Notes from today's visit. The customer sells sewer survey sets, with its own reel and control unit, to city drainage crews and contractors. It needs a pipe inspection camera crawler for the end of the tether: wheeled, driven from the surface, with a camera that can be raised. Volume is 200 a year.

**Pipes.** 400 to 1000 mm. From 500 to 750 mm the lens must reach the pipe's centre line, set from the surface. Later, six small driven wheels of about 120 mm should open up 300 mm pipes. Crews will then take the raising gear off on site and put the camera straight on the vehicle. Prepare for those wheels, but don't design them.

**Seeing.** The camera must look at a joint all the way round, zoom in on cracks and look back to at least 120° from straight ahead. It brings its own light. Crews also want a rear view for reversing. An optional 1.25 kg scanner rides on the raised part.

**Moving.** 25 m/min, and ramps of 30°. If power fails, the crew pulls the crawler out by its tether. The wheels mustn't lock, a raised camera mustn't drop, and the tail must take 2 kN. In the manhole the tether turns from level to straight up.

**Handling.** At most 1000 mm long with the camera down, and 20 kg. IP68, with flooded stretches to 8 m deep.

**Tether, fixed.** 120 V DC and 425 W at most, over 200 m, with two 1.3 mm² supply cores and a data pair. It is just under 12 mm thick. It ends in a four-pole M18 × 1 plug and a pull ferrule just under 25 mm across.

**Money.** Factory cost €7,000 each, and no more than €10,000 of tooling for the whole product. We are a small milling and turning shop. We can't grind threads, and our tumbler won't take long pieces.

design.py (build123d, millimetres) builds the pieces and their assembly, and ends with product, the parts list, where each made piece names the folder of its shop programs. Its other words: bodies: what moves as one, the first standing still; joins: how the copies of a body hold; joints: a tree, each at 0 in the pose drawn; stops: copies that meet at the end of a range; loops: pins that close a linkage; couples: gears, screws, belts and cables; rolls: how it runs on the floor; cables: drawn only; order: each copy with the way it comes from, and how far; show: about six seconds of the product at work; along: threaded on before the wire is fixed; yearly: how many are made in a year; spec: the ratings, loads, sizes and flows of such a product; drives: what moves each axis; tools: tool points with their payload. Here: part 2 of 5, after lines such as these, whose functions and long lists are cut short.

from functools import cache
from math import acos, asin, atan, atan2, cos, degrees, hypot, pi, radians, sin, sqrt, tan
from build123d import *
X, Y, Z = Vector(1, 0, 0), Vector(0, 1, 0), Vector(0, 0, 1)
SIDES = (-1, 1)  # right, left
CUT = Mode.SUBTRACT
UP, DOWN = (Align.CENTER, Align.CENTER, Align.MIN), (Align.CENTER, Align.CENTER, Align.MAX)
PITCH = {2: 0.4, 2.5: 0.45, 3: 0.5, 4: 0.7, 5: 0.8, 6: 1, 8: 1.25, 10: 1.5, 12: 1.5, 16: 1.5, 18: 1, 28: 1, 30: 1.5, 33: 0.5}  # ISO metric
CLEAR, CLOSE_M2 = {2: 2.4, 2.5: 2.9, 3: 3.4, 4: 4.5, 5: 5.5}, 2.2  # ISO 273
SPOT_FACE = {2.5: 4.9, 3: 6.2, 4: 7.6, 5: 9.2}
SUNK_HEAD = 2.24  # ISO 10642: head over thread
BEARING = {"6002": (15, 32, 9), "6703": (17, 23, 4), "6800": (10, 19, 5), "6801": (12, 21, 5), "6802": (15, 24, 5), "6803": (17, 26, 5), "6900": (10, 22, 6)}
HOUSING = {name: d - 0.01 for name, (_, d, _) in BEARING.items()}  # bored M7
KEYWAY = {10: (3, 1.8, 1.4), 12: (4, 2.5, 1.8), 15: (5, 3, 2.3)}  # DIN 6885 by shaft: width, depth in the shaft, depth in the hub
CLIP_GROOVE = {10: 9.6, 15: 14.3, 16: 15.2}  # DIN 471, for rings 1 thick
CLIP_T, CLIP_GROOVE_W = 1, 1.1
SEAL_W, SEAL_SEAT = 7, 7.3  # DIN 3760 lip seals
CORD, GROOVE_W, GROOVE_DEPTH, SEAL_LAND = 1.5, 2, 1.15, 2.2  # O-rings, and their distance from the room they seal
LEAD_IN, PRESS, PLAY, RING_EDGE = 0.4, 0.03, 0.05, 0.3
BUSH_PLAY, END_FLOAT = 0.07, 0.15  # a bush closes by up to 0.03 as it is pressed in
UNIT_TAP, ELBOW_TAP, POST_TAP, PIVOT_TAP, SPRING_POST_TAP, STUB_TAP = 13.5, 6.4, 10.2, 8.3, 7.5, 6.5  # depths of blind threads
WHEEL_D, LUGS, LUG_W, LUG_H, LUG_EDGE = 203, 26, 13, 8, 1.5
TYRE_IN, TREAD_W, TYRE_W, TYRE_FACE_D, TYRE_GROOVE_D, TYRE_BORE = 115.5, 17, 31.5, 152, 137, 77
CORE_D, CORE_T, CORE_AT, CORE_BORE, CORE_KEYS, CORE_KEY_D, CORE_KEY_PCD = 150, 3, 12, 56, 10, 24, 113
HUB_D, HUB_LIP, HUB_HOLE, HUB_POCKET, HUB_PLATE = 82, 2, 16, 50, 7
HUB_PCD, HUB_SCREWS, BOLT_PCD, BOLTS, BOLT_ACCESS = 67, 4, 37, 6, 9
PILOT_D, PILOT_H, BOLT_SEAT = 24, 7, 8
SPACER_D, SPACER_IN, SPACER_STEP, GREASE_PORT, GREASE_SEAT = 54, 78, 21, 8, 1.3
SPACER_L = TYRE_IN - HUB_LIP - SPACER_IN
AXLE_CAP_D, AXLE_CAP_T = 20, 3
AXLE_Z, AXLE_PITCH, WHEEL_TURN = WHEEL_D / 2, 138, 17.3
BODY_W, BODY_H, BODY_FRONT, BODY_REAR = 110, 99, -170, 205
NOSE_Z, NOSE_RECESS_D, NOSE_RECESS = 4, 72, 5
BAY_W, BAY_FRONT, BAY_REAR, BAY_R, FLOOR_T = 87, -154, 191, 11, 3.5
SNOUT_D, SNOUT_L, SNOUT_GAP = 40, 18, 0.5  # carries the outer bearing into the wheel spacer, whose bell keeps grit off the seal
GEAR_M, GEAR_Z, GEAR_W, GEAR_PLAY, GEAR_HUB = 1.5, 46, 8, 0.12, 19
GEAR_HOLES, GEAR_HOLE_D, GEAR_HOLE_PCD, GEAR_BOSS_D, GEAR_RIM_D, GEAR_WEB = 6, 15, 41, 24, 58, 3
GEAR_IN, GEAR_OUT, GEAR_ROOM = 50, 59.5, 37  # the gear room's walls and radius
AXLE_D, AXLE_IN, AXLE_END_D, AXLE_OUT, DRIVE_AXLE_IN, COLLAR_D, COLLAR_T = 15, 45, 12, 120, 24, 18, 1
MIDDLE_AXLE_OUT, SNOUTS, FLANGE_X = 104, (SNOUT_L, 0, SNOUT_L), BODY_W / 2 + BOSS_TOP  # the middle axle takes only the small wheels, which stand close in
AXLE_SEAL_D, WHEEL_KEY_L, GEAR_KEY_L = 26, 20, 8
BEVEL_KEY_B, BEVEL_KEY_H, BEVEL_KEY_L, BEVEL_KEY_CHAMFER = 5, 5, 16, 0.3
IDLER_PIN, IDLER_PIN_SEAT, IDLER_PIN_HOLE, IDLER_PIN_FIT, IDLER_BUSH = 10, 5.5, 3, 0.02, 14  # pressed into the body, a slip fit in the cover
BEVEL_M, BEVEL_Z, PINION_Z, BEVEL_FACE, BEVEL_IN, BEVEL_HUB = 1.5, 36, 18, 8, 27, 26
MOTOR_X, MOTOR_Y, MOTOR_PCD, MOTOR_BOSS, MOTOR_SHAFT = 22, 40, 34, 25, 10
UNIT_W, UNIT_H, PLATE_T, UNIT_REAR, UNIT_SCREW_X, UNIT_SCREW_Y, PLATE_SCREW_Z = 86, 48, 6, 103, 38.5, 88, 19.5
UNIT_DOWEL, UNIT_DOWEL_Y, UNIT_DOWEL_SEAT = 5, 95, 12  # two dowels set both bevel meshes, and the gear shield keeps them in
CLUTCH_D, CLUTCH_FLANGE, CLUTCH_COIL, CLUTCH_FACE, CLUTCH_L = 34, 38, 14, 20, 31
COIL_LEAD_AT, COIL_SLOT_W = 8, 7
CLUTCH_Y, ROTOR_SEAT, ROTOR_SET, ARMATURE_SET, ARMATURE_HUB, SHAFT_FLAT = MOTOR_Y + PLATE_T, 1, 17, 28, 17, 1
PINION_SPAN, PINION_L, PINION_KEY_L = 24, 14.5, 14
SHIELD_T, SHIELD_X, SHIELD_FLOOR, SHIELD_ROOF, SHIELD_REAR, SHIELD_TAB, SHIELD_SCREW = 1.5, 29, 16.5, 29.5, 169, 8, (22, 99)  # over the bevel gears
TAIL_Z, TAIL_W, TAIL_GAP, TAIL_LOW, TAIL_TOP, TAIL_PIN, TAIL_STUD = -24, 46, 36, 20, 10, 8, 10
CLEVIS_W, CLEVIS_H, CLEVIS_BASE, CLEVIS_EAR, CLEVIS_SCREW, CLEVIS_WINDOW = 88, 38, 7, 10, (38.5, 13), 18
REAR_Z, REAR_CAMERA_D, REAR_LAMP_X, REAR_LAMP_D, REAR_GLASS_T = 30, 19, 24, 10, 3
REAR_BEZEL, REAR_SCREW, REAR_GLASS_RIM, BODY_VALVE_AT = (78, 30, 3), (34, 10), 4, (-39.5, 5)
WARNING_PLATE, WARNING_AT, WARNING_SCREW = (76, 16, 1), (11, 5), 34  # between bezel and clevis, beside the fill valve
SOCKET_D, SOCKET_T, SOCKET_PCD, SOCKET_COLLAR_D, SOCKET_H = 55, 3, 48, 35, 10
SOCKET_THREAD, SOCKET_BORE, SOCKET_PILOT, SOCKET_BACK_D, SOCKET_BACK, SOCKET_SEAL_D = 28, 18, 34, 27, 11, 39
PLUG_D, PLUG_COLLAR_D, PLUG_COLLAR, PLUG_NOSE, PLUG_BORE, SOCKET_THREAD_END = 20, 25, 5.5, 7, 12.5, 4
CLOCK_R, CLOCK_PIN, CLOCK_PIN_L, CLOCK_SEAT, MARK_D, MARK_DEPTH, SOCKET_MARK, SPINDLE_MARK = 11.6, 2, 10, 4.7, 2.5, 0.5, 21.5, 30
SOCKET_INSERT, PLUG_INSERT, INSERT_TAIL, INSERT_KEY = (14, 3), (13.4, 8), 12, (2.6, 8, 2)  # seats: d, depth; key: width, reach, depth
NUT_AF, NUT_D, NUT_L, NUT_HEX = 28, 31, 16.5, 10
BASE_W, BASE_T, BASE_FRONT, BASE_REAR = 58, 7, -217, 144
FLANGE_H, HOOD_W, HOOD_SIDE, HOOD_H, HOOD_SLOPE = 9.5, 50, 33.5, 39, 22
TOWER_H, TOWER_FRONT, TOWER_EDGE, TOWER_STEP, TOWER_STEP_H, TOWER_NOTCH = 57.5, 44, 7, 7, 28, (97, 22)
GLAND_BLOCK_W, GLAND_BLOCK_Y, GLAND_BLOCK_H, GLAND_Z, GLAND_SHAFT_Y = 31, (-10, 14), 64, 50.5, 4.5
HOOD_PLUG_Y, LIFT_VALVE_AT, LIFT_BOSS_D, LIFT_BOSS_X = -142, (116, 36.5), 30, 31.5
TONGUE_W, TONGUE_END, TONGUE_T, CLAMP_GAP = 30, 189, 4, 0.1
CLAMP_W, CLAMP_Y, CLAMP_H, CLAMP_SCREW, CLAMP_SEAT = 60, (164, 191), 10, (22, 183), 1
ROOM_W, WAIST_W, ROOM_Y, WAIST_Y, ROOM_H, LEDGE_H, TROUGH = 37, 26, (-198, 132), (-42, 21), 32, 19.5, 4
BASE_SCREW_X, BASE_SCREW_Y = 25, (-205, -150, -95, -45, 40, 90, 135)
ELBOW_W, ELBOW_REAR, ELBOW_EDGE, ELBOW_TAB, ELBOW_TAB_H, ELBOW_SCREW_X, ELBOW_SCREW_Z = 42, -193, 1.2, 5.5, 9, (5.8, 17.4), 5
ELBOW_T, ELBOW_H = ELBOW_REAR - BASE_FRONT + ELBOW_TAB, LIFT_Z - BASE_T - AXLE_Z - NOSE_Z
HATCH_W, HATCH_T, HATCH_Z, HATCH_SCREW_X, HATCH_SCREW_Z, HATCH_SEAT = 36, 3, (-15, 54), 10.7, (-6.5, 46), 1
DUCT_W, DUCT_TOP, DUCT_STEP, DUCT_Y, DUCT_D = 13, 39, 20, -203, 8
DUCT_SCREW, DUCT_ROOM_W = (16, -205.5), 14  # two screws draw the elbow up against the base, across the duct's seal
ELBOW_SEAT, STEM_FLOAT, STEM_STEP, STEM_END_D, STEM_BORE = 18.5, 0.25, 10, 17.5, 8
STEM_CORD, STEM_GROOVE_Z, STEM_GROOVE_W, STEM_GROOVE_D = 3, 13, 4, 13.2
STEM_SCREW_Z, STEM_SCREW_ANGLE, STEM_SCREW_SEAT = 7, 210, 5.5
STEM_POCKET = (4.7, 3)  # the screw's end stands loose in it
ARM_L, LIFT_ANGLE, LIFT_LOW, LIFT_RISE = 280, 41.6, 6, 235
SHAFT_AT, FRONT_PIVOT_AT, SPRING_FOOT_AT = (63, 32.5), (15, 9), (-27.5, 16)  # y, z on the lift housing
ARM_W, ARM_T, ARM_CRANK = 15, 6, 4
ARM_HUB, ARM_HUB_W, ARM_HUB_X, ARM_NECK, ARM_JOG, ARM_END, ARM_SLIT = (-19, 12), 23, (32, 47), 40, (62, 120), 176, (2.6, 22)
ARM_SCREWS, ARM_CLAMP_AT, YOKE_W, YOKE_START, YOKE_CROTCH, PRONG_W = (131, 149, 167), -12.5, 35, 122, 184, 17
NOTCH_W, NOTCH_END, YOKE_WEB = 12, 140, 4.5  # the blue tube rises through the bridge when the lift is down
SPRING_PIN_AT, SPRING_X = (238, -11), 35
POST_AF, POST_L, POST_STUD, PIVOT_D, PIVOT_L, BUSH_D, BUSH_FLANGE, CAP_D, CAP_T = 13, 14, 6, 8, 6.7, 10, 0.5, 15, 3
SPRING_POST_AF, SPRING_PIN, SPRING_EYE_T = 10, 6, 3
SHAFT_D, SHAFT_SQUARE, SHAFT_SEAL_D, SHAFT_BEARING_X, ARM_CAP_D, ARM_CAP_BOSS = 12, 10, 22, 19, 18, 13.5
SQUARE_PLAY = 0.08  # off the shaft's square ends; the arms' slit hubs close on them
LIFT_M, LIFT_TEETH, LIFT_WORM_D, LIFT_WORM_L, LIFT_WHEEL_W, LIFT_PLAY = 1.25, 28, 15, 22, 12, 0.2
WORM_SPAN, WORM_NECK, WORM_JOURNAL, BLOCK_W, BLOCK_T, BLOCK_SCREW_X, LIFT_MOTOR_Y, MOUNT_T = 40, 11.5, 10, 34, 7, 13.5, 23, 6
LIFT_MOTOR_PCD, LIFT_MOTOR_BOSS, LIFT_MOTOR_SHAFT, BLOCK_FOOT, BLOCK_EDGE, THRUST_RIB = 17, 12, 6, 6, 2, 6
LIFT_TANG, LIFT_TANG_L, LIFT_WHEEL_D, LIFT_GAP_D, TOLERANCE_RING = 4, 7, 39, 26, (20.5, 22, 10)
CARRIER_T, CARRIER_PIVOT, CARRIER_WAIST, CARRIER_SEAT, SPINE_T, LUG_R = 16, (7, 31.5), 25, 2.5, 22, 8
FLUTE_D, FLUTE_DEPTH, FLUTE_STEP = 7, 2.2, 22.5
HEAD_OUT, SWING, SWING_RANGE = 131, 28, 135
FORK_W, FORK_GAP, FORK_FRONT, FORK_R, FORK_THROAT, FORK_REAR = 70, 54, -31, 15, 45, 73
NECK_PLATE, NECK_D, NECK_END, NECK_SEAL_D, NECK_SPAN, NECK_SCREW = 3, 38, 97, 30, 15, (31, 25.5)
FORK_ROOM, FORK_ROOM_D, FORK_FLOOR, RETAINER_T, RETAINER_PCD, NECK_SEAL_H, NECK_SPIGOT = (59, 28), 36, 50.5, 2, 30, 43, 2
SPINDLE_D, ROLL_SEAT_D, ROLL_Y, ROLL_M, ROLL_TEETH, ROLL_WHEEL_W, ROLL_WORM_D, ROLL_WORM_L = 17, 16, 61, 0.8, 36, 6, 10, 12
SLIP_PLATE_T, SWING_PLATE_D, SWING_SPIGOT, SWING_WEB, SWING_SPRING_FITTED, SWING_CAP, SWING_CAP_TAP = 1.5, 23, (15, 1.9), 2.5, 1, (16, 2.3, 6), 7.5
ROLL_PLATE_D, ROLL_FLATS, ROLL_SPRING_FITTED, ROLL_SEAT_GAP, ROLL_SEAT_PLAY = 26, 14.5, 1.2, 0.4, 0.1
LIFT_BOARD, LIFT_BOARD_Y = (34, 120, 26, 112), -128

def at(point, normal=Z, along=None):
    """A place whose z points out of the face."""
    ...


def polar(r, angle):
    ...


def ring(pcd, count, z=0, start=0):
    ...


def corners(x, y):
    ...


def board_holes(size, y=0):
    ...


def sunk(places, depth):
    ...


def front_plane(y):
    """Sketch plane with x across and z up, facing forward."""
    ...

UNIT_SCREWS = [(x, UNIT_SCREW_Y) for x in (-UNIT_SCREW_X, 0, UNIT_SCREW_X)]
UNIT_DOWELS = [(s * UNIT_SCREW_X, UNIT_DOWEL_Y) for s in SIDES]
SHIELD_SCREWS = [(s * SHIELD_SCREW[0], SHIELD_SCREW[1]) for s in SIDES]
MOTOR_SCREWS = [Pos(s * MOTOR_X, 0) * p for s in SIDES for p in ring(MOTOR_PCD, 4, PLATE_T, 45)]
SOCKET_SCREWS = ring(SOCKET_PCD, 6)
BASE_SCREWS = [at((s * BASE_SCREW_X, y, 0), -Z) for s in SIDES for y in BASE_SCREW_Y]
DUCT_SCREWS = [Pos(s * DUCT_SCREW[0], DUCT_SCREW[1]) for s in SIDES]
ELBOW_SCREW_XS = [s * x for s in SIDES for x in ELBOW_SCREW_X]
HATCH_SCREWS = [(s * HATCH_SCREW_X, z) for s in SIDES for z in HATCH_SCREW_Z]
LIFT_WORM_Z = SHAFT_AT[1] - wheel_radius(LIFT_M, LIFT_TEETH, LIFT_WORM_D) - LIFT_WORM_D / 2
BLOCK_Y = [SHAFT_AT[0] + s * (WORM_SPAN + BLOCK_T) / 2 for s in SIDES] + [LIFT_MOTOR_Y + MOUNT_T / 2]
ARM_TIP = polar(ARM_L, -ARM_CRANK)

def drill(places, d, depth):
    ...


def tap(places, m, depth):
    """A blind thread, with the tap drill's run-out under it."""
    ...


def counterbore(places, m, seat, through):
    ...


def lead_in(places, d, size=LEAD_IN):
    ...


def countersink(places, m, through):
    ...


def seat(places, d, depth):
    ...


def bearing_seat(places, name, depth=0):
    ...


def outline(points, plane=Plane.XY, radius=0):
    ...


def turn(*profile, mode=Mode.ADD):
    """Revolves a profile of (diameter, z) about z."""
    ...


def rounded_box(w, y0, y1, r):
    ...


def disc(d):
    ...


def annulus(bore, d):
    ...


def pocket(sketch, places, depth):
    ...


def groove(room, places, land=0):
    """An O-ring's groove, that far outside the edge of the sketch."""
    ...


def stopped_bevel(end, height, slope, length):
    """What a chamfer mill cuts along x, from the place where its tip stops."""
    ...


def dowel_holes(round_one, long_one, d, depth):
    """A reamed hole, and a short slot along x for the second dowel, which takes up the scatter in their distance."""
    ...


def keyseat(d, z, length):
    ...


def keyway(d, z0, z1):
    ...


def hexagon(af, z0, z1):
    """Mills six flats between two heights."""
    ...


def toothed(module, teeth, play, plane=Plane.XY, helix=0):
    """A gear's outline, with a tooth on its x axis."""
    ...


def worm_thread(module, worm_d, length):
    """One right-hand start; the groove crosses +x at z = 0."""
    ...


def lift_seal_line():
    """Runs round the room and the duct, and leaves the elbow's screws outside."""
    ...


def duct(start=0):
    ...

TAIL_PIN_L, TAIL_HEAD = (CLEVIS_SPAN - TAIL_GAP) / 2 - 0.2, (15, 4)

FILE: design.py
def make_tail_pin():
    """Screws into an ear of the clevis; its end carries a cheek of the tail"""
    (af, head), d, m = TAIL_HEAD, TAIL_PIN, TAIL_STUD
    with BuildPart() as pin:
        turn((0, -TAIL_PIN_L), (d - 0.8, -TAIL_PIN_L), (d, 0.4 - TAIL_PIN_L), (d, -CLEVIS_EAR), (m, 1 - CLEVIS_EAR), (m, -2.5), (d, -2.5), (d, 0), (1.12 * af, 0), (1.12 * af, head), (0, head))
        hexagon(af, 1, head)
    return pin.part


def make_warning_plate():
    """Laser-marked in two lines: NOBODY IN MANHOLE, CRAWLER ROLLS BACK"""
    with BuildPart() as plate:
        with BuildSketch():
            RectangleRounded(*WARNING_PLATE[:2], 3)
        extrude(amount=WARNING_PLATE[2])
        drill([Pos(s * WARNING_SCREW, 0, WARNING_PLATE[2]) for s in SIDES], CLEAR[3], WARNING_PLATE[2])
    return plate.part


def make_rear_bezel():
    with BuildPart() as bezel:
        with BuildSketch():
            RectangleRounded(*REAR_BEZEL[:2], 5)
            Circle(REAR_CAMERA_D / 2, mode=CUT)
            with Locations(*[(s * REAR_LAMP_X, 0) for s in SIDES]):
                Circle(REAR_LAMP_D / 2 + 0.5, mode=CUT)
        extrude(amount=REAR_BEZEL[2])
        drill([Pos(x, y, REAR_BEZEL[2]) for x, y in corners(*REAR_SCREW)], CLEAR[3], REAR_BEZEL[2])
    return bezel.part


# ---- Wheel drive
GEAR_SEAT = GEAR_OUT - COLLAR_T - GEAR_IN
GEAR_L, GEAR_KEY_RUN = GEAR_SEAT - END_FLOAT, KEYWAY[AXLE_D][0] / 2
GEAR_KEY_AT, WHEEL_KEY_AT, BEVEL_KEY_AT = GEAR_IN + GEAR_SEAT / 2 - 0.1, (SPACER_IN + SNOUT_L + AXLE_OUT) / 2, BEVEL_IN + BEVEL_KEY_L / 2 + 0.5


def journal(snout):
    """Where an axle's outer journal begins, where its seal's track begins, and where both end."""
    return [x + snout - GEAR_IN for x in (GEAR_OUT, GEAR_OUT + BEARING["6002"][2], SPACER_IN)]


def axle(start, snout, end, clip=()):
    """z runs outward from the gear's inner face. The seal's track is induction-hardened and plunge-ground."""
    d, e, c, collar, step = AXLE_D, AXLE_END_D, LEAD_IN, GEAR_OUT + snout, SPACER_IN + snout
    profile = [(0, start), (d - 2 * c, start), (d, start + c), *clip, (d, GEAR_OUT - COLLAR_T), (COLLAR_D, GEAR_OUT - COLLAR_T), (COLLAR_D, collar), (d, collar),
               (d, step - 0.8), (d - 0.6, step), (e, step), (e, end - c), (e - 2 * c, end), (0, end)]
    turn(*[(q, x - GEAR_IN) for q, x in profile])
    keyseat(d, GEAR_KEY_AT - GEAR_IN - GEAR_KEY_RUN / 2, GEAR_KEY_L + GEAR_KEY_RUN)
    keyseat(e, (step + end) / 2 - GEAR_IN, WHEEL_KEY_L)
    tap([Pos(0, 0, end - GEAR_IN)], 5, 12)


def clip_groove(d, z0):
    return [(d, z0), (CLIP_GROOVE[d], z0), (CLIP_GROOVE[d], z0 + CLIP_GROOVE_W), (d, z0 + CLIP_GROOVE_W)]


def make_axle():
    with BuildPart() as shaft:
        axle(AXLE_IN, SNOUT_L, AXLE_OUT)
    return shaft.part


def make_middle_axle():
    with BuildPart() as shaft:
        axle(AXLE_IN, 0, MIDDLE_AXLE_OUT)
    return shaft.part


def make_drive_axle():
    with BuildPart() as shaft:
        axle(DRIVE_AXLE_IN, SNOUT_L, AXLE_OUT, clip_groove(AXLE_D, BEVEL_IN - CLIP_GROOVE_W))
        keyseat(AXLE_D, BEVEL_KEY_AT - GEAR_IN, BEVEL_KEY_L)
    return shaft.part


def spur_blank():
    extrude(toothed(GEAR_M, GEAR_Z, GEAR_PLAY), amount=GEAR_W)
    pocket(annulus(GEAR_BOSS_D, GEAR_RIM_D), [Pos(0, 0, GEAR_W), at((0, 0, 0), -Z)], (GEAR_W - GEAR_WEB) / 2)
    drill(ring(GEAR_HOLE_PCD, GEAR_HOLES, GEAR_W, 30), GEAR_HOLE_D, GEAR_W)


def make_axle_gear():
    with BuildPart() as gear:
        spur_blank()
        with Locations((0, 0, GEAR_W - GEAR_L)):
            Cylinder(GEAR_HUB / 2, GEAR_L, align=UP)
        seat([Pos(0, 0, GEAR_W)], AXLE_D, GEAR_L)
        keyway(AXLE_D, GEAR_W - GEAR_L, GEAR_W)
    return gear.part


def make_idler():
    with BuildPart() as gear:
        spur_blank()
        seat([Pos(0, 0, GEAR_W)], IDLER_BUSH, GEAR_W)
    return gear.part


def sleeve(bore, d, length):
    turn((bore, 0), (d - 2 * LEAD_IN, 0), (d, LEAD_IN), (d, length), (bore, length))


def make_idler_bush():
    with BuildPart() as bush:
        sleeve(IDLER_PIN + BUSH_PLAY, IDLER_BUSH + PRESS, GEAR_OUT - GEAR_IN - 0.2)
    return bush.part


IDLER_PIN_L = IDLER_PIN_SEAT + GEAR_OUT - GEAR_IN + IDLER_PIN_HOLE - 0.3


def make_idler_pin():
    """Hardened and ground; with its fellow it locates the side cover."""
    d, c = IDLER_PIN, RING_EDGE
    with BuildPart() as pin:
        turn((0, 0), (d - 2 * c, 0), (d, c), (d, IDLER_PIN_L - c), (d - 2 * c, IDLER_PIN_L), (0, IDLER_PIN_L))
    return pin.part


def make_motor_plate():
    """z points aft from the gearboxes' faces."""
    with BuildPart() as plate:
        Box(UNIT_W, UNIT_H, PLATE_T, align=UP)
        seat([at((s * MOTOR_X, 0, 0), -Z) for s in SIDES], MOTOR_BOSS, PLATE_T)
        countersink(MOTOR_SCREWS, 3, PLATE_T)
        drill([Pos(x, y, PLATE_T) for x, y in corners(UNIT_SCREW_X, PLATE_SCREW_Z)], CLEAR[4], PLATE_T)
        dowel_holes(*[at((0, s * PLATE_SCREW_Z, PLATE_T), Z, Y) for s in SIDES], 4, PLATE_T)
    return plate.part


def make_clutch_housing():
    """z points aft from the motor plate."""
    length = UNIT_REAR - CLUTCH_Y
    with BuildPart() as housing:
        Box(UNIT_W, UNIT_H, length, align=UP)
        mouths = [at((s * MOTOR_X, 0, 0), -Z) for s in SIDES]
        drill(mouths, CLUTCH_D + 1, CLUTCH_L + 0.5)
        drill(mouths, CLUTCH_FLANGE + 0.1, 2)
        drill(mouths, 19, length)
        bearing_seat([Pos(s * MOTOR_X, 0, length) for s in SIDES], "6900", PINION_SPAN)
        tap([at((x, y, 0), -Z) for x, y in corners(UNIT_SCREW_X, PLATE_SCREW_Z)], 4, 9.3)
        drill([at((0, s * PLATE_SCREW_Z, 0), -Z) for s in SIDES], 4, 8)
        drill([at((x, -UNIT_H / 2, y - CLUTCH_Y), -Y) for x, y in UNIT_SCREWS], CLEAR[5], UNIT_H)
        drill([at((x, -UNIT_H / 2, y - CLUTCH_Y), -Y) for x, y in UNIT_DOWELS], UNIT_DOWEL, UNIT_H)
        tap([at((x, -UNIT_H / 2, y - CLUTCH_Y), -Y) for x, y in SHIELD_SCREWS], 3, 7)
        with Locations(*[(s * MOTOR_X, 0, 0) for s in SIDES]):  # open to the mouth, so that the housing slides on past the coils' leads
            Box(COIL_SLOT_W, UNIT_H / 2, COIL_LEAD_AT + COIL_SLOT_W / 2, align=(Align.CENTER, Align.MAX, Align.MIN), mode=CUT)
        drill([at((s * MOTOR_X, -UNIT_H / 2, ARMATURE_SET), -Y) for s in SIDES], 6, UNIT_H / 2)  # for the armatures' set screws
    return housing.part


PINION_CLIP, PINION_KEY_AT = COLLAR_T + PINION_L, COLLAR_T + PINION_L / 2


def make_pinion_shaft():
    """z points aft from the clutch housing's rear face. The armature's hub stops against the end of the flat."""
    start, end, d, c = CLUTCH_Y + CLUTCH_FACE + 0.5 - UNIT_REAR, PINION_CLIP + 2.5, MOTOR_SHAFT, LEAD_IN
    run_out = end - PINION_KEY_AT - PINION_KEY_L / 2 + KEYWAY[d][0]
    with BuildPart() as shaft:
        turn((0, start), (d - 2 * c, start), (d, start + c), *clip_groove(d, -PINION_SPAN - CLIP_GROOVE_W), (d, 0), (13, 0), (13, COLLAR_T), (d, COLLAR_T),
             *clip_groove(d, PINION_CLIP), (d, end - c), (d - 2 * c, end), (0, end))
        with Locations((d / 2 - SHAFT_FLAT, 0, start)):
            Box(SHAFT_FLAT, d, CLUTCH_L - CLUTCH_FACE - 0.5, align=(Align.MIN, Align.CENTER, Align.MIN), mode=CUT)
        keyseat(d, PINION_KEY_AT + run_out / 2, PINION_KEY_L + run_out)
    return shaft.part


def make_pinion_spacer():
    _, d, w = BEARING["6900"]
    with BuildPart() as spacer:
        sleeve(d - 3.5, d - 0.1, PINION_SPAN - 2 * w)
    return spacer.part


def make_gear_shield():
    """Keeps the leads off the bevel gears and the grease off the boards; the leads' slack is tied down in its trough."""
    t, w, front, top = SHIELD_T, BAY_W / 2 - 0.5, UNIT_REAR + 0.3, UNIT_H / 2
    half = [(SHIELD_X, SHIELD_FLOOR), (SHIELD_X, SHIELD_ROOF), (w, SHIELD_ROOF), (w, SHIELD_ROOF + t), (SHIELD_X - t, SHIELD_ROOF + t), (SHIELD_X - t, SHIELD_FLOOR + t)]
    skirt = [(w, -SHIELD_FLOOR), *half[3:5], (SHIELD_X - t, -SHIELD_FLOOR)]
    tab = [(front, SHIELD_FLOOR), (front + t, SHIELD_FLOOR), (front + t, top + 2), (front - SHIELD_TAB, top + 2), (front - SHIELD_TAB, top), (front, top)]
    with BuildPart() as shield:
        extrude(outline(half + [(-x, z) for x, z in half[::-1]], front_plane(front)), amount=SHIELD_REAR - front, dir=Y)
        for s in SIDES:
            extrude(outline([(s * x, z) for x, z in skirt], front_plane(SHIELD_REAR)), amount=t, dir=-Y)
        extrude(outline(tab, Plane.YZ), amount=w, both=True)
        pocket(rounded_box(14, SHIELD_REAR - 20, SHIELD_REAR + 20, 6), [Pos(0, 0, top)], top)  # for the jumper
        drill([Pos(x, y, top) for x in (-20, -13, 13, 20) for y in (AXLE_PITCH - 6, AXLE_PITCH + 14)], 3.5, top)  # for cable ties
        drill([Pos(x, y, top + 2) for x, y in SHIELD_SCREWS], CLEAR[3], 2)
    return shield.part


# ---- Wheels; z runs outward ----
BELL_D = SNOUT_D + 2 * SNOUT_GAP
GREASE_PLUG = at((SPACER_D / 2 - 1, 0, GREASE_PORT), X)

def make_wheel_spacer():
    d, end = SPACER_D, SPACER_L + PILOT_H
    with BuildPart() as spacer:
        turn((BELL_D, 0), (d - 4, 0), (d - 2, 1), (d - 2, SPACER_STEP - 1), (d, SPACER_STEP), (d, SPACER_L), (PILOT_D - PLAY, SPACER_L), (PILOT_D - PLAY, end - 0.6),
             (PILOT_D - 1.2, end), (AXLE_END_D, end), (AXLE_END_D, SNOUT_L), (BELL_D, SNOUT_L))
        lead_in([at((0, 0, SNOUT_L), -Z)], AXLE_END_D, 0.3)
        keyway(AXLE_END_D, SNOUT_L, end)
        tap(ring(BOLT_PCD, BOLTS, SPACER_L), 5, 10)
        drill([GREASE_PLUG], 4, d / 4)
        drill([GREASE_PLUG], 8.5, GREASE_SEAT)
    return spacer.part


def make_axle_cap():
    """Stands 0.5 off the axle's end, and so presses the spacer on the axle's shoulder with the screw's whole preload"""
    with BuildPart() as part:
        turn((CLEAR[5], 0), (AXLE_CAP_D, 0), (AXLE_CAP_D, AXLE_CAP_T - 0.6), (AXLE_CAP_D - 1.2, AXLE_CAP_T), (CLEAR[5], AXLE_CAP_T))
    return part.part


def make_tyre():
    d, root, half = WHEEL_D, WHEEL_D - 2 * LUG_H, LUG_W / 2
    with BuildPart() as lug:
        turn((TYRE_GROOVE_D - 2 * LUG_H, 0), (d, 0), (d, TREAD_W), (TYRE_FACE_D, TYRE_W), (TYRE_GROOVE_D - 2 * LUG_H, TYRE_W))
        Box(d, LUG_W, TYRE_W, align=(Align.MIN, Align.CENTER, Align.MIN), mode=Mode.INTERSECT)
        fillet([e for e in lug.edges() if abs(e.center().Y) > half - 0.01 and e.center().Z > 1 and e.center().X > TYRE_GROOVE_D / 2 - LUG_H + 1], LUG_EDGE)
    with BuildPart() as tyre:
        turn((TYRE_BORE, 0), (root, 0), (root, TREAD_W), (TYRE_GROOVE_D, TYRE_W), (TYRE_BORE, TYRE_W))
        with PolarLocations(0, LUGS):
            add(lug.part)
        add(make_tyre_core().moved(Pos(0, 0, CORE_AT)), mode=CUT)
    return tyre.part


@cache
def make_tyre_core():
    with BuildPart() as core:
        with BuildSketch():
            Circle(CORE_D / 2)
            Circle(CORE_BORE / 2, mode=CUT)
            with PolarLocations(CORE_KEY_PCD / 2, CORE_KEYS):
                Circle(CORE_KEY_D / 2, mode=CUT)
            with PolarLocations(HUB_PCD / 2, HUB_SCREWS):
                Circle(CLEAR[4] / 2, mode=CUT)
        extrude(amount=CORE_T)
    return core.part


OUTER_HUB_H = TYRE_W - CORE_AT - CORE_T + HUB_LIP


def make_outer_hub():
    h, d = OUTER_HUB_H, TYRE_BORE - 0.2
    with BuildPart() as hub:
        turn((HUB_HOLE, h), (HUB_D - 2, h), (HUB_D, h - 1), (HUB_D, h - HUB_LIP), (d, h - HUB_LIP), (d, 1), (d - 2, 0), (CORE_BORE - 0.4, 0), (CORE_BORE - 0.4, -2.5), (CORE_BORE - 1.4, -3),
             (HUB_POCKET, -3), (HUB_POCKET, h - HUB_PLATE), (HUB_HOLE, h - HUB_PLATE))
        drill(ring(BOLT_PCD, BOLTS, h), BOLT_ACCESS, HUB_PLATE)
        counterbore(ring(HUB_PCD, HUB_SCREWS, h), 4, 4.5, h)
    return hub.part


def make_inner_hub():
    h, d = HUB_LIP + CORE_AT, TYRE_BORE - 0.2
    with BuildPart() as hub:
        turn((PILOT_D + 0.8, 0), (HUB_D - 2, 0), (HUB_D, 1), (HUB_D, HUB_LIP), (d, HUB_LIP), (d, h - 1), (d - 2, h), (CORE_BORE, h), (CORE_BORE, BOLT_SEAT), (PILOT_D, BOLT_SEAT), (PILOT_D, LEAD_IN))
        drill(ring(BOLT_PCD, BOLTS, h), CLEAR[5], h)
        drill(ring(HUB_PCD, HUB_SCREWS, h), 4, h)
    return hub.part


# ---- Camera socket; z points out of the face it is screwed to ----
def insert_key():
    width, reach, _ = INSERT_KEY
    with BuildSketch() as key:
        with Locations((0, reach / 2)):
            SlotOverall(reach, width, rotation=90)
    return key.sketch


def make_socket():
    minor, (insert, depth) = SOCKET_THREAD - PITCH[SOCKET_THREAD], SOCKET_INSERT
    floor, shoulder = -PLUG_NOSE - 0.5, -PLUG_NOSE - depth
    with BuildPart() as socket:
        turn((INSERT_TAIL, -SOCKET_BACK), (SOCKET_BACK_D, -SOCKET_BACK), (SOCKET_BACK_D, -2.5), (SOCKET_PILOT - 0.9, -2.5), (SOCKET_PILOT - 0.1, -2.1), (SOCKET_PILOT - 0.1, 0), (SOCKET_D, 0), (SOCKET_D, SOCKET_T - 0.5),
             (SOCKET_D - 1, SOCKET_T), (SOCKET_COLLAR_D, SOCKET_T), (SOCKET_COLLAR_D, SOCKET_H - 1), (SOCKET_COLLAR_D - 2, SOCKET_H), (SOCKET_THREAD, SOCKET_H), (SOCKET_THREAD, SOCKET_THREAD_END), (minor, SOCKET_THREAD_END),
             (minor, 0), (SOCKET_BORE + 0.8, 0), (SOCKET_BORE, -1), (SOCKET_BORE, floor), (insert, floor), (insert, shoulder), (INSERT_TAIL, shoulder))
        counterbore(sunk(SOCKET_SCREWS, -SOCKET_T), 3, 1.2, SOCKET_T)
        drill([Pos(0, CLOCK_R)], CLOCK_PIN, CLOCK_SEAT)
        drill([Pos(0, SOCKET_MARK, SOCKET_T)], MARK_D, MARK_DEPTH)  # clocking mark
        pocket(insert_key(), [Pos(0, 0, -PLUG_NOSE)], INSERT_KEY[2])
    return socket.part


def make_coupling_nut():
    neck = NUT_L - NUT_HEX
    with BuildPart() as nut:
        turn((PLUG_D + 0.2, 0), (SOCKET_THREAD - 1.4, 0), (SOCKET_THREAD, 0.7), (SOCKET_THREAD, neck - 2), (SOCKET_THREAD - 1.6, neck - 2), (SOCKET_THREAD - 1.6, neck), (NUT_D, neck), (NUT_D, NUT_L - 1), (NUT_D - 2, NUT_L), (PLUG_D + 0.2, NUT_L))
        hexagon(NUT_AF, neck, NUT_L)
    return nut.part


PLUG_GROOVE_Z, PLUG_GROOVE_D = -4.5, SOCKET_BORE - 2.4


def plug(*shank):
    """The nose with the insert's keyed seat, the O-ring groove and the notched collar that go into a socket"""
    d, (insert, depth) = SOCKET_BORE - PLAY, PLUG_INSERT
    turn((PLUG_BORE, depth - PLUG_NOSE), (insert, depth - PLUG_NOSE), (insert, -PLUG_NOSE), (d - 0.8, -PLUG_NOSE), (d, 0.8 - PLUG_NOSE), (d, PLUG_GROOVE_Z), (PLUG_GROOVE_D, PLUG_GROOVE_Z), (PLUG_GROOVE_D, PLUG_GROOVE_Z + GROOVE_W), (d, PLUG_GROOVE_Z + GROOVE_W), (d, 0),
         (PLUG_COLLAR_D, 0), (PLUG_COLLAR_D, PLUG_COLLAR), (PLUG_D, PLUG_COLLAR), *shank)
    with BuildSketch() as notch:
        with Locations((0, CLOCK_R + 2)):
            SlotCenterToCenter(4, CLOCK_PIN + 0.1, rotation=90)
    extrude(notch.sketch, amount=PLUG_COLLAR, mode=CUT)
    pocket(insert_key(), [at((0, 0, -PLUG_NOSE), -Z, -X)], INSERT_KEY[2])


STEM_START = BODY_FRONT + NOSE_RECESS - ELBOW_REAR
STEM_RAMP = (PLUG_D - STEM_END_D) / 2 / tan(radians(30))
STEM_SEAT = (PLUG_D + 2 * STEM_FLOAT, STEM_END_D + 2 * STEM_FLOAT, STEM_STEP + 0.5)  # wide end, narrow end, start of the ramp
STEM_WAY = (*polar(1, STEM_SCREW_ANGLE), 0)
STEM_DIMPLE = at((*polar(PLUG_D / 2, STEM_SCREW_ANGLE), STEM_START + STEM_SCREW_Z), STEM_WAY)
STEM_NARROWS = PLUG_INSERT[1] - PLUG_NOSE + 10


def make_elbow_plug():
    step, z, end = (STEM_START + depth for depth in (STEM_STEP, STEM_GROOVE_Z, ELBOW_SEAT - 0.3))
    d = STEM_END_D
    with BuildPart() as stem:
        plug((PLUG_D, step), (d, step + STEM_RAMP), (d, z), (STEM_GROOVE_D, z), (STEM_GROOVE_D, z + STEM_GROOVE_W), (d, z + STEM_GROOVE_W), (d, end - LEAD_IN), (d - 2 * LEAD_IN, end),
             (STEM_BORE + 1, end), (STEM_BORE, end - 0.5), (STEM_BORE, STEM_NARROWS), (PLUG_BORE, STEM_NARROWS))
        drill([STEM_DIMPLE], *STEM_POCKET)
    return stem.part


def on_spindle(y):
    """From the head's y to the spindle's z."""
    return HEAD_OUT + CARRIER_SEAT - y


ROLL_PLATE_Y = [ROLL_Y + s * (ROLL_WHEEL_W + SLIP_PLATE_T) / 2 for s in SIDES]
ROLL_CLIP_Y, ROLL_SPRING_Y = ROLL_PLATE_Y[0] - SLIP_PLATE_T / 2, ROLL_PLATE_Y[1] + SLIP_PLATE_T / 2
SPINDLE_END, SPINDLE_DOT = on_spindle(ROLL_CLIP_Y - 2.5), at((0, PLUG_D / 2, SPINDLE_MARK), Y)
SPINDLE_CLIP, SPINDLE_FLATS = on_spindle(ROLL_CLIP_Y - CLIP_T) - CLIP_GROOVE_W, on_spindle(ROLL_SPRING_Y + 0.3)


def make_spindle():
    """The seal's track is induction-hardened and plunge-ground. Two flats hold the friction plates of the roll wheel."""
    shoulder, step = on_spindle(FORK_REAR + NECK_SPAN), on_spindle(FORK_REAR - NECK_SPIGOT + 0.2)
    d, clip = ROLL_SEAT_D - ROLL_SEAT_PLAY, SPINDLE_CLIP
    with BuildPart() as spindle:
        plug((PLUG_D, shoulder - 0.8), (PLUG_D - 0.6, shoulder), (SPINDLE_D, shoulder), (SPINDLE_D, step - 0.8), (d, step), (d, clip), *clip_groove(ROLL_SEAT_D, clip)[1:3],
             (d, clip + CLIP_GROOVE_W), (d, SPINDLE_END - LEAD_IN), (d - 2 * LEAD_IN, SPINDLE_END), (PLUG_BORE, SPINDLE_END))
        with Locations((0, 0, SPINDLE_FLATS)), PolarLocations(ROLL_FLATS / 2 - PLAY / 2, 2):
            Box(d, d, SPINDLE_END - SPINDLE_FLATS, align=(Align.MIN, Align.CENTER, Align.MIN), mode=CUT)
        drill([SPINDLE_DOT], MARK_D, MARK_DEPTH)  # clocking mark
    return spindle.part


# ---- Lift base ----
def make_elbow():
    """z points forward from its rear face, y up from the socket's axis."""
    r, tab = ELBOW_W / 2, ELBOW_H + BASE_T + ELBOW_TAB_H
    face = Pos(0, 0, ELBOW_T)
    with BuildPart() as elbow:
        with BuildSketch():
            Circle(r)
            Rectangle(ELBOW_W, tab, align=(Align.CENTER, Align.MIN))
        extrude(amount=ELBOW_T)
        chamfer(elbow.edges().group_by(Axis.Z)[-1], ELBOW_EDGE)
        with Locations((0, ELBOW_H, 0)):
            Box(ELBOW_W, tab, ELBOW_T - ELBOW_TAB, align=(Align.CENTER, Align.MIN, Align.MIN), mode=CUT)
        with Locations(face * Pos(0, ELBOW_H + BASE_T - 2)):
            Box(ELBOW_W, tab, 0.5, align=(Align.CENTER, Align.MIN, Align.MAX), mode=CUT)
        holes = [face * Pos(x, ELBOW_H + BASE_T + ELBOW_SCREW_Z) for x in ELBOW_SCREW_XS]
        drill(holes, SPOT_FACE[3], 3)
        drill(holes, CLEAR[3], ELBOW_TAB)
        pocket(hatch(0.2), [face], HATCH_T)
        floor = sunk([face], HATCH_T)
        pocket(duct(), floor, ELBOW_T - HATCH_T - ELBOW_SEAT)
        pocket(duct(DUCT_STEP), floor, ELBOW_T - HATCH_T - 5)
        groove(duct(), floor, SEAL_LAND)
        tap([floor[0] * Pos(x, y) for x, y in HATCH_SCREWS], 2.5, 5.8)
        wide, narrow, step = STEM_SEAT
        turn((0, 0), (wide + 2 * LEAD_IN, 0), (wide, LEAD_IN), (wide, step), (narrow, step + STEM_RAMP), (narrow, ELBOW_SEAT), (0, ELBOW_SEAT), mode=CUT)
        top = at((0, ELBOW_H, ELBOW_REAR - DUCT_Y), Y)
        drill([top], DUCT_D - 1, ELBOW_H - DUCT_TOP)
        groove(disc(DUCT_D + 4), [top])
        tap([at((s * DUCT_SCREW[0], ELBOW_H, ELBOW_REAR - DUCT_SCREW[1]), Y) for s in SIDES], 3, 7.5)
        drill([STEM_SCREW], SPOT_FACE[4], STEM_SCREW_SEAT)
        drill([STEM_SCREW], 4, r)
    return elbow.part


STEM_SCREW = at((*polar(ELBOW_W / 2, STEM_SCREW_ANGLE), STEM_SCREW_Z), STEM_WAY)


def hatch(play=0):
    with BuildSketch() as plate:
        with Locations((0, sum(HATCH_Z) / 2)):
            SlotOverall(HATCH_Z[1] - HATCH_Z[0] + 2 * play, HATCH_W + 2 * play, rotation=90)
    return plate.sketch


def make_elbow_cover():
    with BuildPart() as cover:
        extrude(hatch(), amount=HATCH_T)
        counterbore([Pos(x, y, HATCH_T) for x, y in HATCH_SCREWS], 2.5, HATCH_T - HATCH_SEAT, HATCH_T)
    return cover.part


def base_outline():
    w, c = BASE_W / 2, 1.5
    return outline([(-w, BASE_FRONT + c), (c - w, BASE_FRONT), (w - c, BASE_FRONT), (w, BASE_FRONT + c), (w, BASE_REAR), (-w, BASE_REAR)])


BASE_DOWELS, BASE_DOWEL_SEAT = [(-BASE_SCREW_X, -178), (BASE_SCREW_X, 112)], 5.5


def make_lift_base():
    with BuildPart() as base:
        extrude(base_outline(), amount=BASE_T, dir=-Z)
        with Locations((0, BASE_REAR, -BASE_T)):
            Box(TONGUE_W, TONGUE_END - BASE_REAR, TONGUE_T, align=(Align.CENTER, Align.MIN, Align.MIN))
        top = [Location()]
        pocket(rounded_box(WAIST_W + 10, LIFT_BOARD_Y + LIFT_BOARD[1] / 2 + 1, ROOM_Y[1] - 25, 5), top, TROUGH)
        pocket(rounded_box(WAIST_W + 10, LIFT_BOARD_Y - LIFT_BOARD[3] / 2 + 4, LIFT_BOARD_Y + LIFT_BOARD[3] / 2 - 4, 5), top, TROUGH)
        groove(lift_seal_line(), top)
        drill([Pos(0, DUCT_Y)], DUCT_D - 1, BASE_T)
        tap([Pos(x, y) for x, y in board_holes(LIFT_BOARD, LIFT_BOARD_Y)], 2.5, 4.2)
        drill([Pos(x, y) for x, y in BASE_DOWELS], 3, BASE_T)
        counterbore(sunk(BASE_SCREWS, -BASE_T), 3, 3.5, BASE_T)
        counterbore(DUCT_SCREWS, 3, 3.5, BASE_T)
    return base.part


def make_lift_housing():
    w, hood, slope = BASE_W / 2, HOOD_W / 2, tan(radians(HOOD_SLOPE))
    brow = BASE_FRONT + (HOOD_SIDE - FLANGE_H) * slope
    toe = FRONT_PIVOT_AT[0] - 11
    with BuildPart() as housing:
        extrude(outline([(BASE_FRONT, 0), (BASE_FRONT, FLANGE_H), (brow, HOOD_SIDE), (brow + (HOOD_H - HOOD_SIDE) / slope, HOOD_H), (TOWER_FRONT, HOOD_H), (TOWER_FRONT, 0)], Plane.YZ), amount=hood, both=True)
        tower = [(toe, 0), (toe, TOWER_H - TOWER_FRONT + toe), (TOWER_FRONT, TOWER_H), (BASE_REAR - TOWER_STEP - TOWER_EDGE, TOWER_H), (BASE_REAR - TOWER_STEP, TOWER_H - TOWER_EDGE),
                 (BASE_REAR - TOWER_STEP, TOWER_STEP_H), (BASE_REAR, TOWER_STEP_H), (BASE_REAR, 0)]
        for s in SIDES:
            stopped_bevel(at((s * hood, GLAND_BLOCK_Y[0] - 11, HOOD_SIDE), Z, -Y), HOOD_H - HOOD_SIDE, 30, -BASE_FRONT)
        extrude(outline(tower, Plane.YZ), amount=w, both=True)
        extrude(base_outline(), amount=FLANGE_H, dir=Z)
        for s in SIDES:
            extrude(outline([(s * w, TOWER_H - TOWER_EDGE), (s * w, TOWER_H), (s * (w - TOWER_EDGE), TOWER_H)], front_plane(toe)), amount=BASE_REAR - toe, dir=Y, mode=CUT)
            stopped_bevel(at((s * (w - 1.5), toe - 6, FLANGE_H), X * s, -Y), 1.5, 45, toe - BASE_FRONT)
            with BuildSketch(Plane.YZ.offset(s * hood)) as notch:
                with Locations(TOWER_NOTCH):
                    RectangleRounded(TOWER_NOTCH[0], 2 * TOWER_H, 4.5, align=(Align.MAX, Align.MIN))
                with Locations(SHAFT_AT):
                    Circle(LIFT_BOSS_D / 2, mode=CUT)
                fillet([v for v in notch.vertices() if abs(v.X - SHAFT_AT[0]) < LIFT_BOSS_D / 2 and v.Y < SHAFT_AT[1]], 1.6)
            extrude(amount=w - hood, dir=X * s, mode=CUT)
        with Locations((0, GLAND_BLOCK_Y[0], HOOD_SIDE)):
            Box(GLAND_BLOCK_W, GLAND_BLOCK_Y[1] - GLAND_BLOCK_Y[0], GLAND_BLOCK_H - HOOD_SIDE, align=(Align.CENTER, Align.MIN, Align.MIN))
        with Locations(at((0, *SHAFT_AT), X)):
            Cylinder(LIFT_BOSS_D / 2, 2 * LIFT_BOSS_X)
        under = [at((0, 0, 0), -Z, -X)]
        pocket(rounded_box(ROOM_W, ROOM_Y[0], WAIST_Y[0], 7), under, ROOM_H)
        pocket(rounded_box(WAIST_W, WAIST_Y[0] - 14, WAIST_Y[1] + 14, 7), under, LEDGE_H)
        pocket(rounded_box(WAIST_W, WAIST_Y[0] - 14, GLAND_BLOCK_Y[1] - 2, 7), under, ROOM_H)
        front, rear = (SHAFT_AT[0] + s * (WORM_SPAN / 2 + BLOCK_T + PLAY) for s in SIDES)  # ribs here take the worm's thrust from its blocks
        pocket(rounded_box(ROOM_W, WAIST_Y[1], front - THRUST_RIB, 3.5), under, LEDGE_H)
        pocket(rounded_box(ROOM_W, front, rear, 3.5), under, LEDGE_H)
        pocket(rounded_box(ROOM_W - 2, SHAFT_AT[0] - WORM_SPAN / 2, SHAFT_AT[0] + WORM_SPAN / 2, 7), under, TOWER_H - 4)
        pocket(rounded_box(ROOM_W - 2, rear + THRUST_RIB, ROOM_Y[1] - 2, 7), under, TOWER_H - 6)
        pocket(rounded_box(16, WAIST_Y[0], SHAFT_AT[0], 7), under, ROOM_H)  # the potentiometer's lead
        pocket(rounded_box(DUCT_ROOM_W, DUCT_Y - DUCT_D / 2, ROOM_Y[0] + 7, 4.5), under, 15)
        drill([at((0, GLAND_SHAFT_Y, 0), -Z)], 12, GLAND_Z + 6)
        tap([at((0, GLAND_BLOCK_Y[0], GLAND_Z), -Y)], 16, 8)
        drill([at((0, GLAND_BLOCK_Y[0], GLAND_Z), -Y)], 14.5, GLAND_SHAFT_Y - GLAND_BLOCK_Y[0])
        drill([Pos(0, HOOD_PLUG_Y, HOOD_H)], 10, HOOD_H - ROOM_H)
        drill([at((-w, *LIFT_VALVE_AT), -X)], 8, w - ROOM_W / 2 + 1)
        drill([at((LIFT_BOSS_X, *SHAFT_AT), X)], HOUSING["6801"], 2 * LIFT_BOSS_X)
        seat([at((s * LIFT_BOSS_X, *SHAFT_AT), X * s) for s in SIDES], SHAFT_SEAL_D, SEAL_SEAT)
        tap([at((s * w, *FRONT_PIVOT_AT), X * s) for s in SIDES], POST_STUD, POST_TAP)
        tap([at((s * hood, *SPRING_FOOT_AT), X * s) for s in SIDES], 5, SPRING_POST_TAP)
        tap(BASE_SCREWS, 3, 5.4)
        dowel_holes(*[at((x, y, 0), -Z, Vector(BASE_DOWELS[1]) - Vector(BASE_DOWELS[0])) for x, y in BASE_DOWELS], 3, BASE_DOWEL_SEAT)
        tap([at((s * BLOCK_SCREW_X, y, LEDGE_H), -Z) for s in SIDES for y in BLOCK_Y], 3, 7.9)
        tap([at((x, BASE_FRONT, ELBOW_SCREW_Z), -Y) for x in ELBOW_SCREW_XS], 3, ELBOW_TAP)
    return housing.part


def make_lift_clamp():
    """Stands on the tongue, clear of the lid, so that its screws press the tongue down."""
    w, (front, rear), c = CLAMP_W / 2, CLAMP_Y, 6
    with BuildPart() as clamp:
        extrude(outline([(-w, rear), (-w, front + c), (c - w, front), (w - c, front), (w, front + c), (w, rear)]), amount=CLAMP_H, dir=Z)
        chamfer(clamp.edges().group_by(Axis.Z)[-1], 2.5)
        with Locations((0, front, 0)):
            Box(TONGUE_W + 0.3, rear - front, TONGUE_T - CLAMP_GAP, align=(Align.CENTER, Align.MIN, Align.MIN), mode=CUT)
        counterbore([Pos(s * CLAMP_SCREW[0], CLAMP_SCREW[1], CLAMP_H) for s in SIDES], 4, CLAMP_SEAT, CLAMP_H)
    return clamp.part


# ---- Lift drive
# A throated bronze wheel on a case-hardened worm bears 17 N m for wear and 50 for a moment (BS 721); its tolerance ring slips at 28
LIFT_PIN_Z, LIFT_PIN_D, LIFT_HUB_D, RING_GROOVE = 11.5, 5, 24, TOLERANCE_RING[2] + 0.2
LIFT_PIN = at((0, 0, LIFT_PIN_Z), (1, 1, 0), Z)  # faces the open underside at mid lift


def make_lift_shaft():
    """Induction-hardened and ground, for the seals."""
    inner, end, c = ARM_HUB_X[0], ARM_HUB_X[1] - 2.2, LEAD_IN
    with BuildPart() as shaft:
        turn((0, -end), (SHAFT_D - 2 * c, -end), (SHAFT_D, c - end), (SHAFT_D, end - c), (SHAFT_D - 2 * c, end), (0, end))
        with BuildSketch(Plane.XY.offset(inner), Plane.XY.offset(-end)):
            Circle(SHAFT_D)
            Rectangle(SHAFT_SQUARE - SQUARE_PLAY, SHAFT_SQUARE - SQUARE_PLAY, mode=CUT)
        extrude(amount=end - inner, mode=CUT)
        tap([at((0, 0, s * end), Z * s) for s in SIDES], 5, 10)
        drill(sunk([LIFT_PIN], -SHAFT_D / 2), LIFT_PIN_D, SHAFT_D)
    return shaft.part


def make_lift_hub():
    """Carries the worm wheel on a tolerance ring, which gives way to a knock on the head; the potentiometer still reads the arms."""
    (groove_d, bore, _), half, end = TOLERANCE_RING, LIFT_WHEEL_W / 2, ROOM_W / 2 - 1.5
    d, lip = bore - PLAY, RING_GROOVE / 2
    with BuildPart() as hub:
        turn((SHAFT_D, -half), (d - 0.6, -half), (d, 0.3 - half), (d, -lip), (groove_d, -lip), (groove_d, lip), (d, lip), (d, half), (LIFT_HUB_D, half), (LIFT_HUB_D, end), (SHAFT_D, end))
        lead_in([Pos(0, 0, end)], SHAFT_D)
        drill(sunk([LIFT_PIN], -LIFT_HUB_D / 2), LIFT_PIN_D, LIFT_HUB_D)
    return hub.part


WORM_END = SHAFT_AT[0] - LIFT_MOTOR_Y - MOUNT_T - 0.5


def make_lift_worm():
    """z points forward from the wheel's centre. The slot in its end takes the two flats of the motor's shaft."""
    # The flanks are cut to size before hardening and lapped with the wheel, for want of a thread grinder
    tip, a, b, d, c = LIFT_WORM_D + 2 * LIFT_M, LIFT_WORM_L / 2, WORM_SPAN / 2, WORM_JOURNAL, LEAD_IN
    rear = -b - BEARING["6800"][2]
    with BuildPart() as worm:
        turn((0, rear), (d - 2 * c, rear), (d, rear + c), (d, -b), (WORM_NECK, -b), (WORM_NECK, -a), (tip, -a), (tip, a), (WORM_NECK, a), (WORM_NECK, b), (d, b), (d, WORM_END - c), (d - 2 * c, WORM_END), (0, WORM_END))
        worm_thread(LIFT_M, LIFT_WORM_D, LIFT_WORM_L)
        with Locations((0, 0, WORM_END)):
            Box(LIFT_TANG + PLAY, d, LIFT_TANG_L, align=DOWN, mode=CUT)
    return worm.part


def hanger(thickness):
    """A block that hangs from the housing's ledge; z along the worm, y up from its axis."""
    top, foot, low = LEDGE_H - LIFT_WORM_Z, -BLOCK_FOOT, -11
    extrude(outline([(-BLOCK_W / 2, top), (-BLOCK_W / 2, foot), (-10, foot), (-6, low), (6, low), (10, foot), (BLOCK_W / 2, foot), (BLOCK_W / 2, top)]), amount=thickness / 2, both=True)
    drill([at((s * BLOCK_SCREW_X, top, 0), Y) for s in SIDES], CLEAR[3], top - foot)


def make_worm_block():
    with BuildPart() as block:
        hanger(BLOCK_T)
        back = block.edges().group_by(Axis.Z)[0].group_by(Axis.X)
        chamfer(back[0] + back[-1], BLOCK_EDGE)
        bearing_seat([Pos(0, 0, BLOCK_T / 2)], "6800")
        drill([Pos(0, 0, BLOCK_T / 2)], 16, BLOCK_T)
    return block.part


LIFT_MOTOR_SCREWS = ring(LIFT_MOTOR_PCD, 2, MOUNT_T / 2)


def make_lift_motor_mount():
    with BuildPart() as mount:
        hanger(MOUNT_T)
        seat([at((0, 0, -MOUNT_T / 2), -Z)], LIFT_MOTOR_BOSS, 2.5)
        drill([Pos(0, 0, MOUNT_T / 2)], LIFT_MOTOR_SHAFT + 2, MOUNT_T)
        drill(LIFT_MOTOR_SCREWS, 4.2, 2.2)
        drill(LIFT_MOTOR_SCREWS, CLEAR[2], MOUNT_T)
    return mount.part


# ---- Lift arms; x runs along the arm from its pivot, z outward ----
def make_rear_arm():
    (rear, front), (inner, outer), yoke = ARM_HUB, ARM_HUB_X, YOKE_W / 2
    hub, w = ARM_HUB_W / 2, ARM_W / 2
    with BuildPart() as arm:
        extrude(outline([(rear, inner), (ARM_JOG[0], inner), (ARM_JOG[1], yoke), (ARM_END, yoke), (ARM_END, yoke + ARM_T), (ARM_JOG[1], yoke + ARM_T), (ARM_JOG[0], inner + ARM_T),
                         (ARM_NECK, inner + ARM_T), (front, outer), (rear, outer)], Plane.XZ), amount=hub, both=True)
        half = [(rear, hub), (front - 4, hub), (front, w), (ARM_END, w)]
        extrude(outline(half + [(x, -y) for x, y in half[::-1]]), amount=outer, dir=Z, mode=Mode.INTERSECT)
        with BuildSketch():
            RectangleRounded(SHAFT_SQUARE, SHAFT_SQUARE, 1.6)
            with Locations((ARM_SLIT[1] - 25, 0)):
                SlotOverall(50, ARM_SLIT[0])
        extrude(amount=outer, mode=CUT)
        drill([Pos(0, 0, outer)], ARM_CAP_D + 0.4, 2)
        countersink([Pos(x, 0, yoke + ARM_T) for x in ARM_SCREWS], 4, ARM_T)
        drill([ARM_CLAMP], 4, ARM_HUB_W)
        counterbore([ARM_CLAMP], 4, 4, hub)
    return arm.part


ARM_CLAMP = at((ARM_CLAMP_AT, ARM_HUB_W / 2, sum(ARM_HUB_X) / 2), Y)

YOKE_SCREWS = [at((x, 0, s * YOKE_W / 2), Z * s) for s in SIDES for x in ARM_SCREWS]


def make_yoke():
    """Joins the rear arms and forks round the carrier's lug; y is up from the arms."""
    w, inner = ARM_W / 2, YOKE_W / 2
    slope = atan2(ARM_TIP[1], ARM_TIP[0] - ARM_END)
    u, v = -PRONG_W / 2 * sin(slope), PRONG_W / 2 * cos(slope)
    with BuildPart() as yoke:
        with BuildSketch():
            Polygon((YOKE_START, -w), (ARM_END, -w), (ARM_TIP[0] - u, ARM_TIP[1] - v), (ARM_TIP[0] + u, ARM_TIP[1] + v), (ARM_END, w), (YOKE_START, w), align=None)
            with Locations(ARM_TIP):
                Circle(PRONG_W / 2)
        extrude(amount=inner + ARM_T, both=True)
        with Locations(*[(ARM_END + 0.2, 0, s * (inner + ARM_T)) for s in SIDES]):
            Box(ARM_END, 2 * ARM_W, 2 * ARM_T, align=(Align.MAX, Align.CENTER, Align.CENTER), mode=CUT)
        with BuildSketch(Plane.XZ):
            with Locations((YOKE_CROTCH + ARM_L / 2, 0)):
                RectangleRounded(ARM_L, YOKE_W, 14)
            with Locations((NOTCH_END + ARM_L / 2, 0)):
                SlotOverall(ARM_L, NOTCH_W)
        extrude(amount=ARM_L / 4, both=True, mode=CUT)
        with Locations((YOKE_START, w - YOKE_WEB, 0)):
            Box(YOKE_CROTCH - YOKE_START, ARM_W, NOTCH_W, align=(Align.MIN, Align.MAX, Align.CENTER), mode=CUT)
        drill(YOKE_SCREWS, 4, inner)
        drill([Pos(*SPRING_PIN_AT, inner + ARM_T)], 5, 2 * (inner + ARM_T))
        drill([Pos(*ARM_TIP, inner + ARM_T)], BUSH_D, 2 * (inner + ARM_T))
    return yoke.part


def make_front_arm():
    with BuildPart() as arm:
        with BuildSketch():
            with Locations((ARM_L / 2, 0)):
                SlotCenterToCenter(ARM_L, ARM_W)
        extrude(amount=ARM_T / 2, both=True)
        drill([Pos(x, 0, ARM_T / 2) for x in (0, ARM_L)], BUSH_D, ARM_T)
    return arm.part


def flanged_sleeve(bore, d, length, flange_d, flange):
    end = flange + length
    turn((bore, 0), (flange_d, 0), (flange_d, flange), (d, flange), (d, end - 0.3), (d - 0.6, end), (bore, end))


def make_pivot_bush():
    with BuildPart() as bush:
        flanged_sleeve(PIVOT_D + BUSH_PLAY, BUSH_D + PRESS, ARM_T, POST_AF, BUSH_FLANGE)
    return bush.part


def post(stud, stud_l, af, length, pin, pin_l, screw, screw_l):
    """A hexagon with a stud below and a tapped journal above."""
    relief, across = stud - 1.4 * PITCH[stud], round(af * 1.12, 1)
    turn((0, -stud_l), (relief, -stud_l), (stud, 0.7 * PITCH[stud] - stud_l), (stud, -1.5), (relief, -1.5), (relief, 0), (across, 0), (across, length), (pin, length), (pin, length + pin_l - 0.3), (pin - 0.6, length + pin_l), (0, length + pin_l))
    hexagon(af, 0, length)
    tap([Pos(0, 0, length + pin_l)], screw, screw_l)


def make_pivot_post():
    with BuildPart() as part:
        post(POST_STUD, 8.5, POST_AF, POST_L, PIVOT_D, PIVOT_L, 4, PIVOT_TAP)
    return part.part


def make_spring_post(length=SPRING_X - SPRING_EYE_T / 2 - HOOD_W / 2):
    with BuildPart() as part:
        post(5, 6, SPRING_POST_AF, length - 0.1, SPRING_PIN, SPRING_EYE_T + 0.2, 3, STUB_TAP)
    return part.part


def make_long_spring_post():
    return make_spring_post(SPRING_X - SPRING_EYE_T / 2 - YOKE_W / 2 - ARM_T)


TOP_LUG_W = YOKE_W - 2 * BUSH_FLANGE - 0.2
TOP_PIN_L = YOKE_W + 2 * ARM_T + 0.4


def make_top_pin():
    d, end = PIVOT_D, TOP_PIN_L / 2
    with BuildPart() as pin:
        turn((0, -end), (d - 0.6, -end), (d, 0.3 - end), (d, end - 0.3), (d - 0.6, end), (0, end))
        tap([at((0, 0, s * end), Z * s) for s in SIDES], 4, PIVOT_TAP)
    return pin.part


def cap(m, t, *rim):
    """A cap of that thickness for a countersunk screw."""
    turn((CLEAR[m], 0), *rim, (SUNK_HEAD * m, t), (CLEAR[m], t - (SUNK_HEAD * m - CLEAR[m]) / 2))


def make_pivot_cap():
    with BuildPart() as part:
        cap(4, CAP_T, (CAP_D, 0), (CAP_D, CAP_T - 0.6), (CAP_D - 1.2, CAP_T))
    return part.part


def make_arm_cap():
    d, boss, t = ARM_CAP_D, ARM_CAP_BOSS, 3.5
    with BuildPart() as part:
        cap(5, t, (d, 0), (d, 2), (d - 1, 2.5), (boss, 2.5), (boss, t - 0.3), (boss - 0.6, t))
    return part.part


# ---- Carrier and lamps ----
def flutes(points, y0, y1):
    drill([at((x, y1, z), Y) for x, z in points], FLUTE_D, y1 - y0)
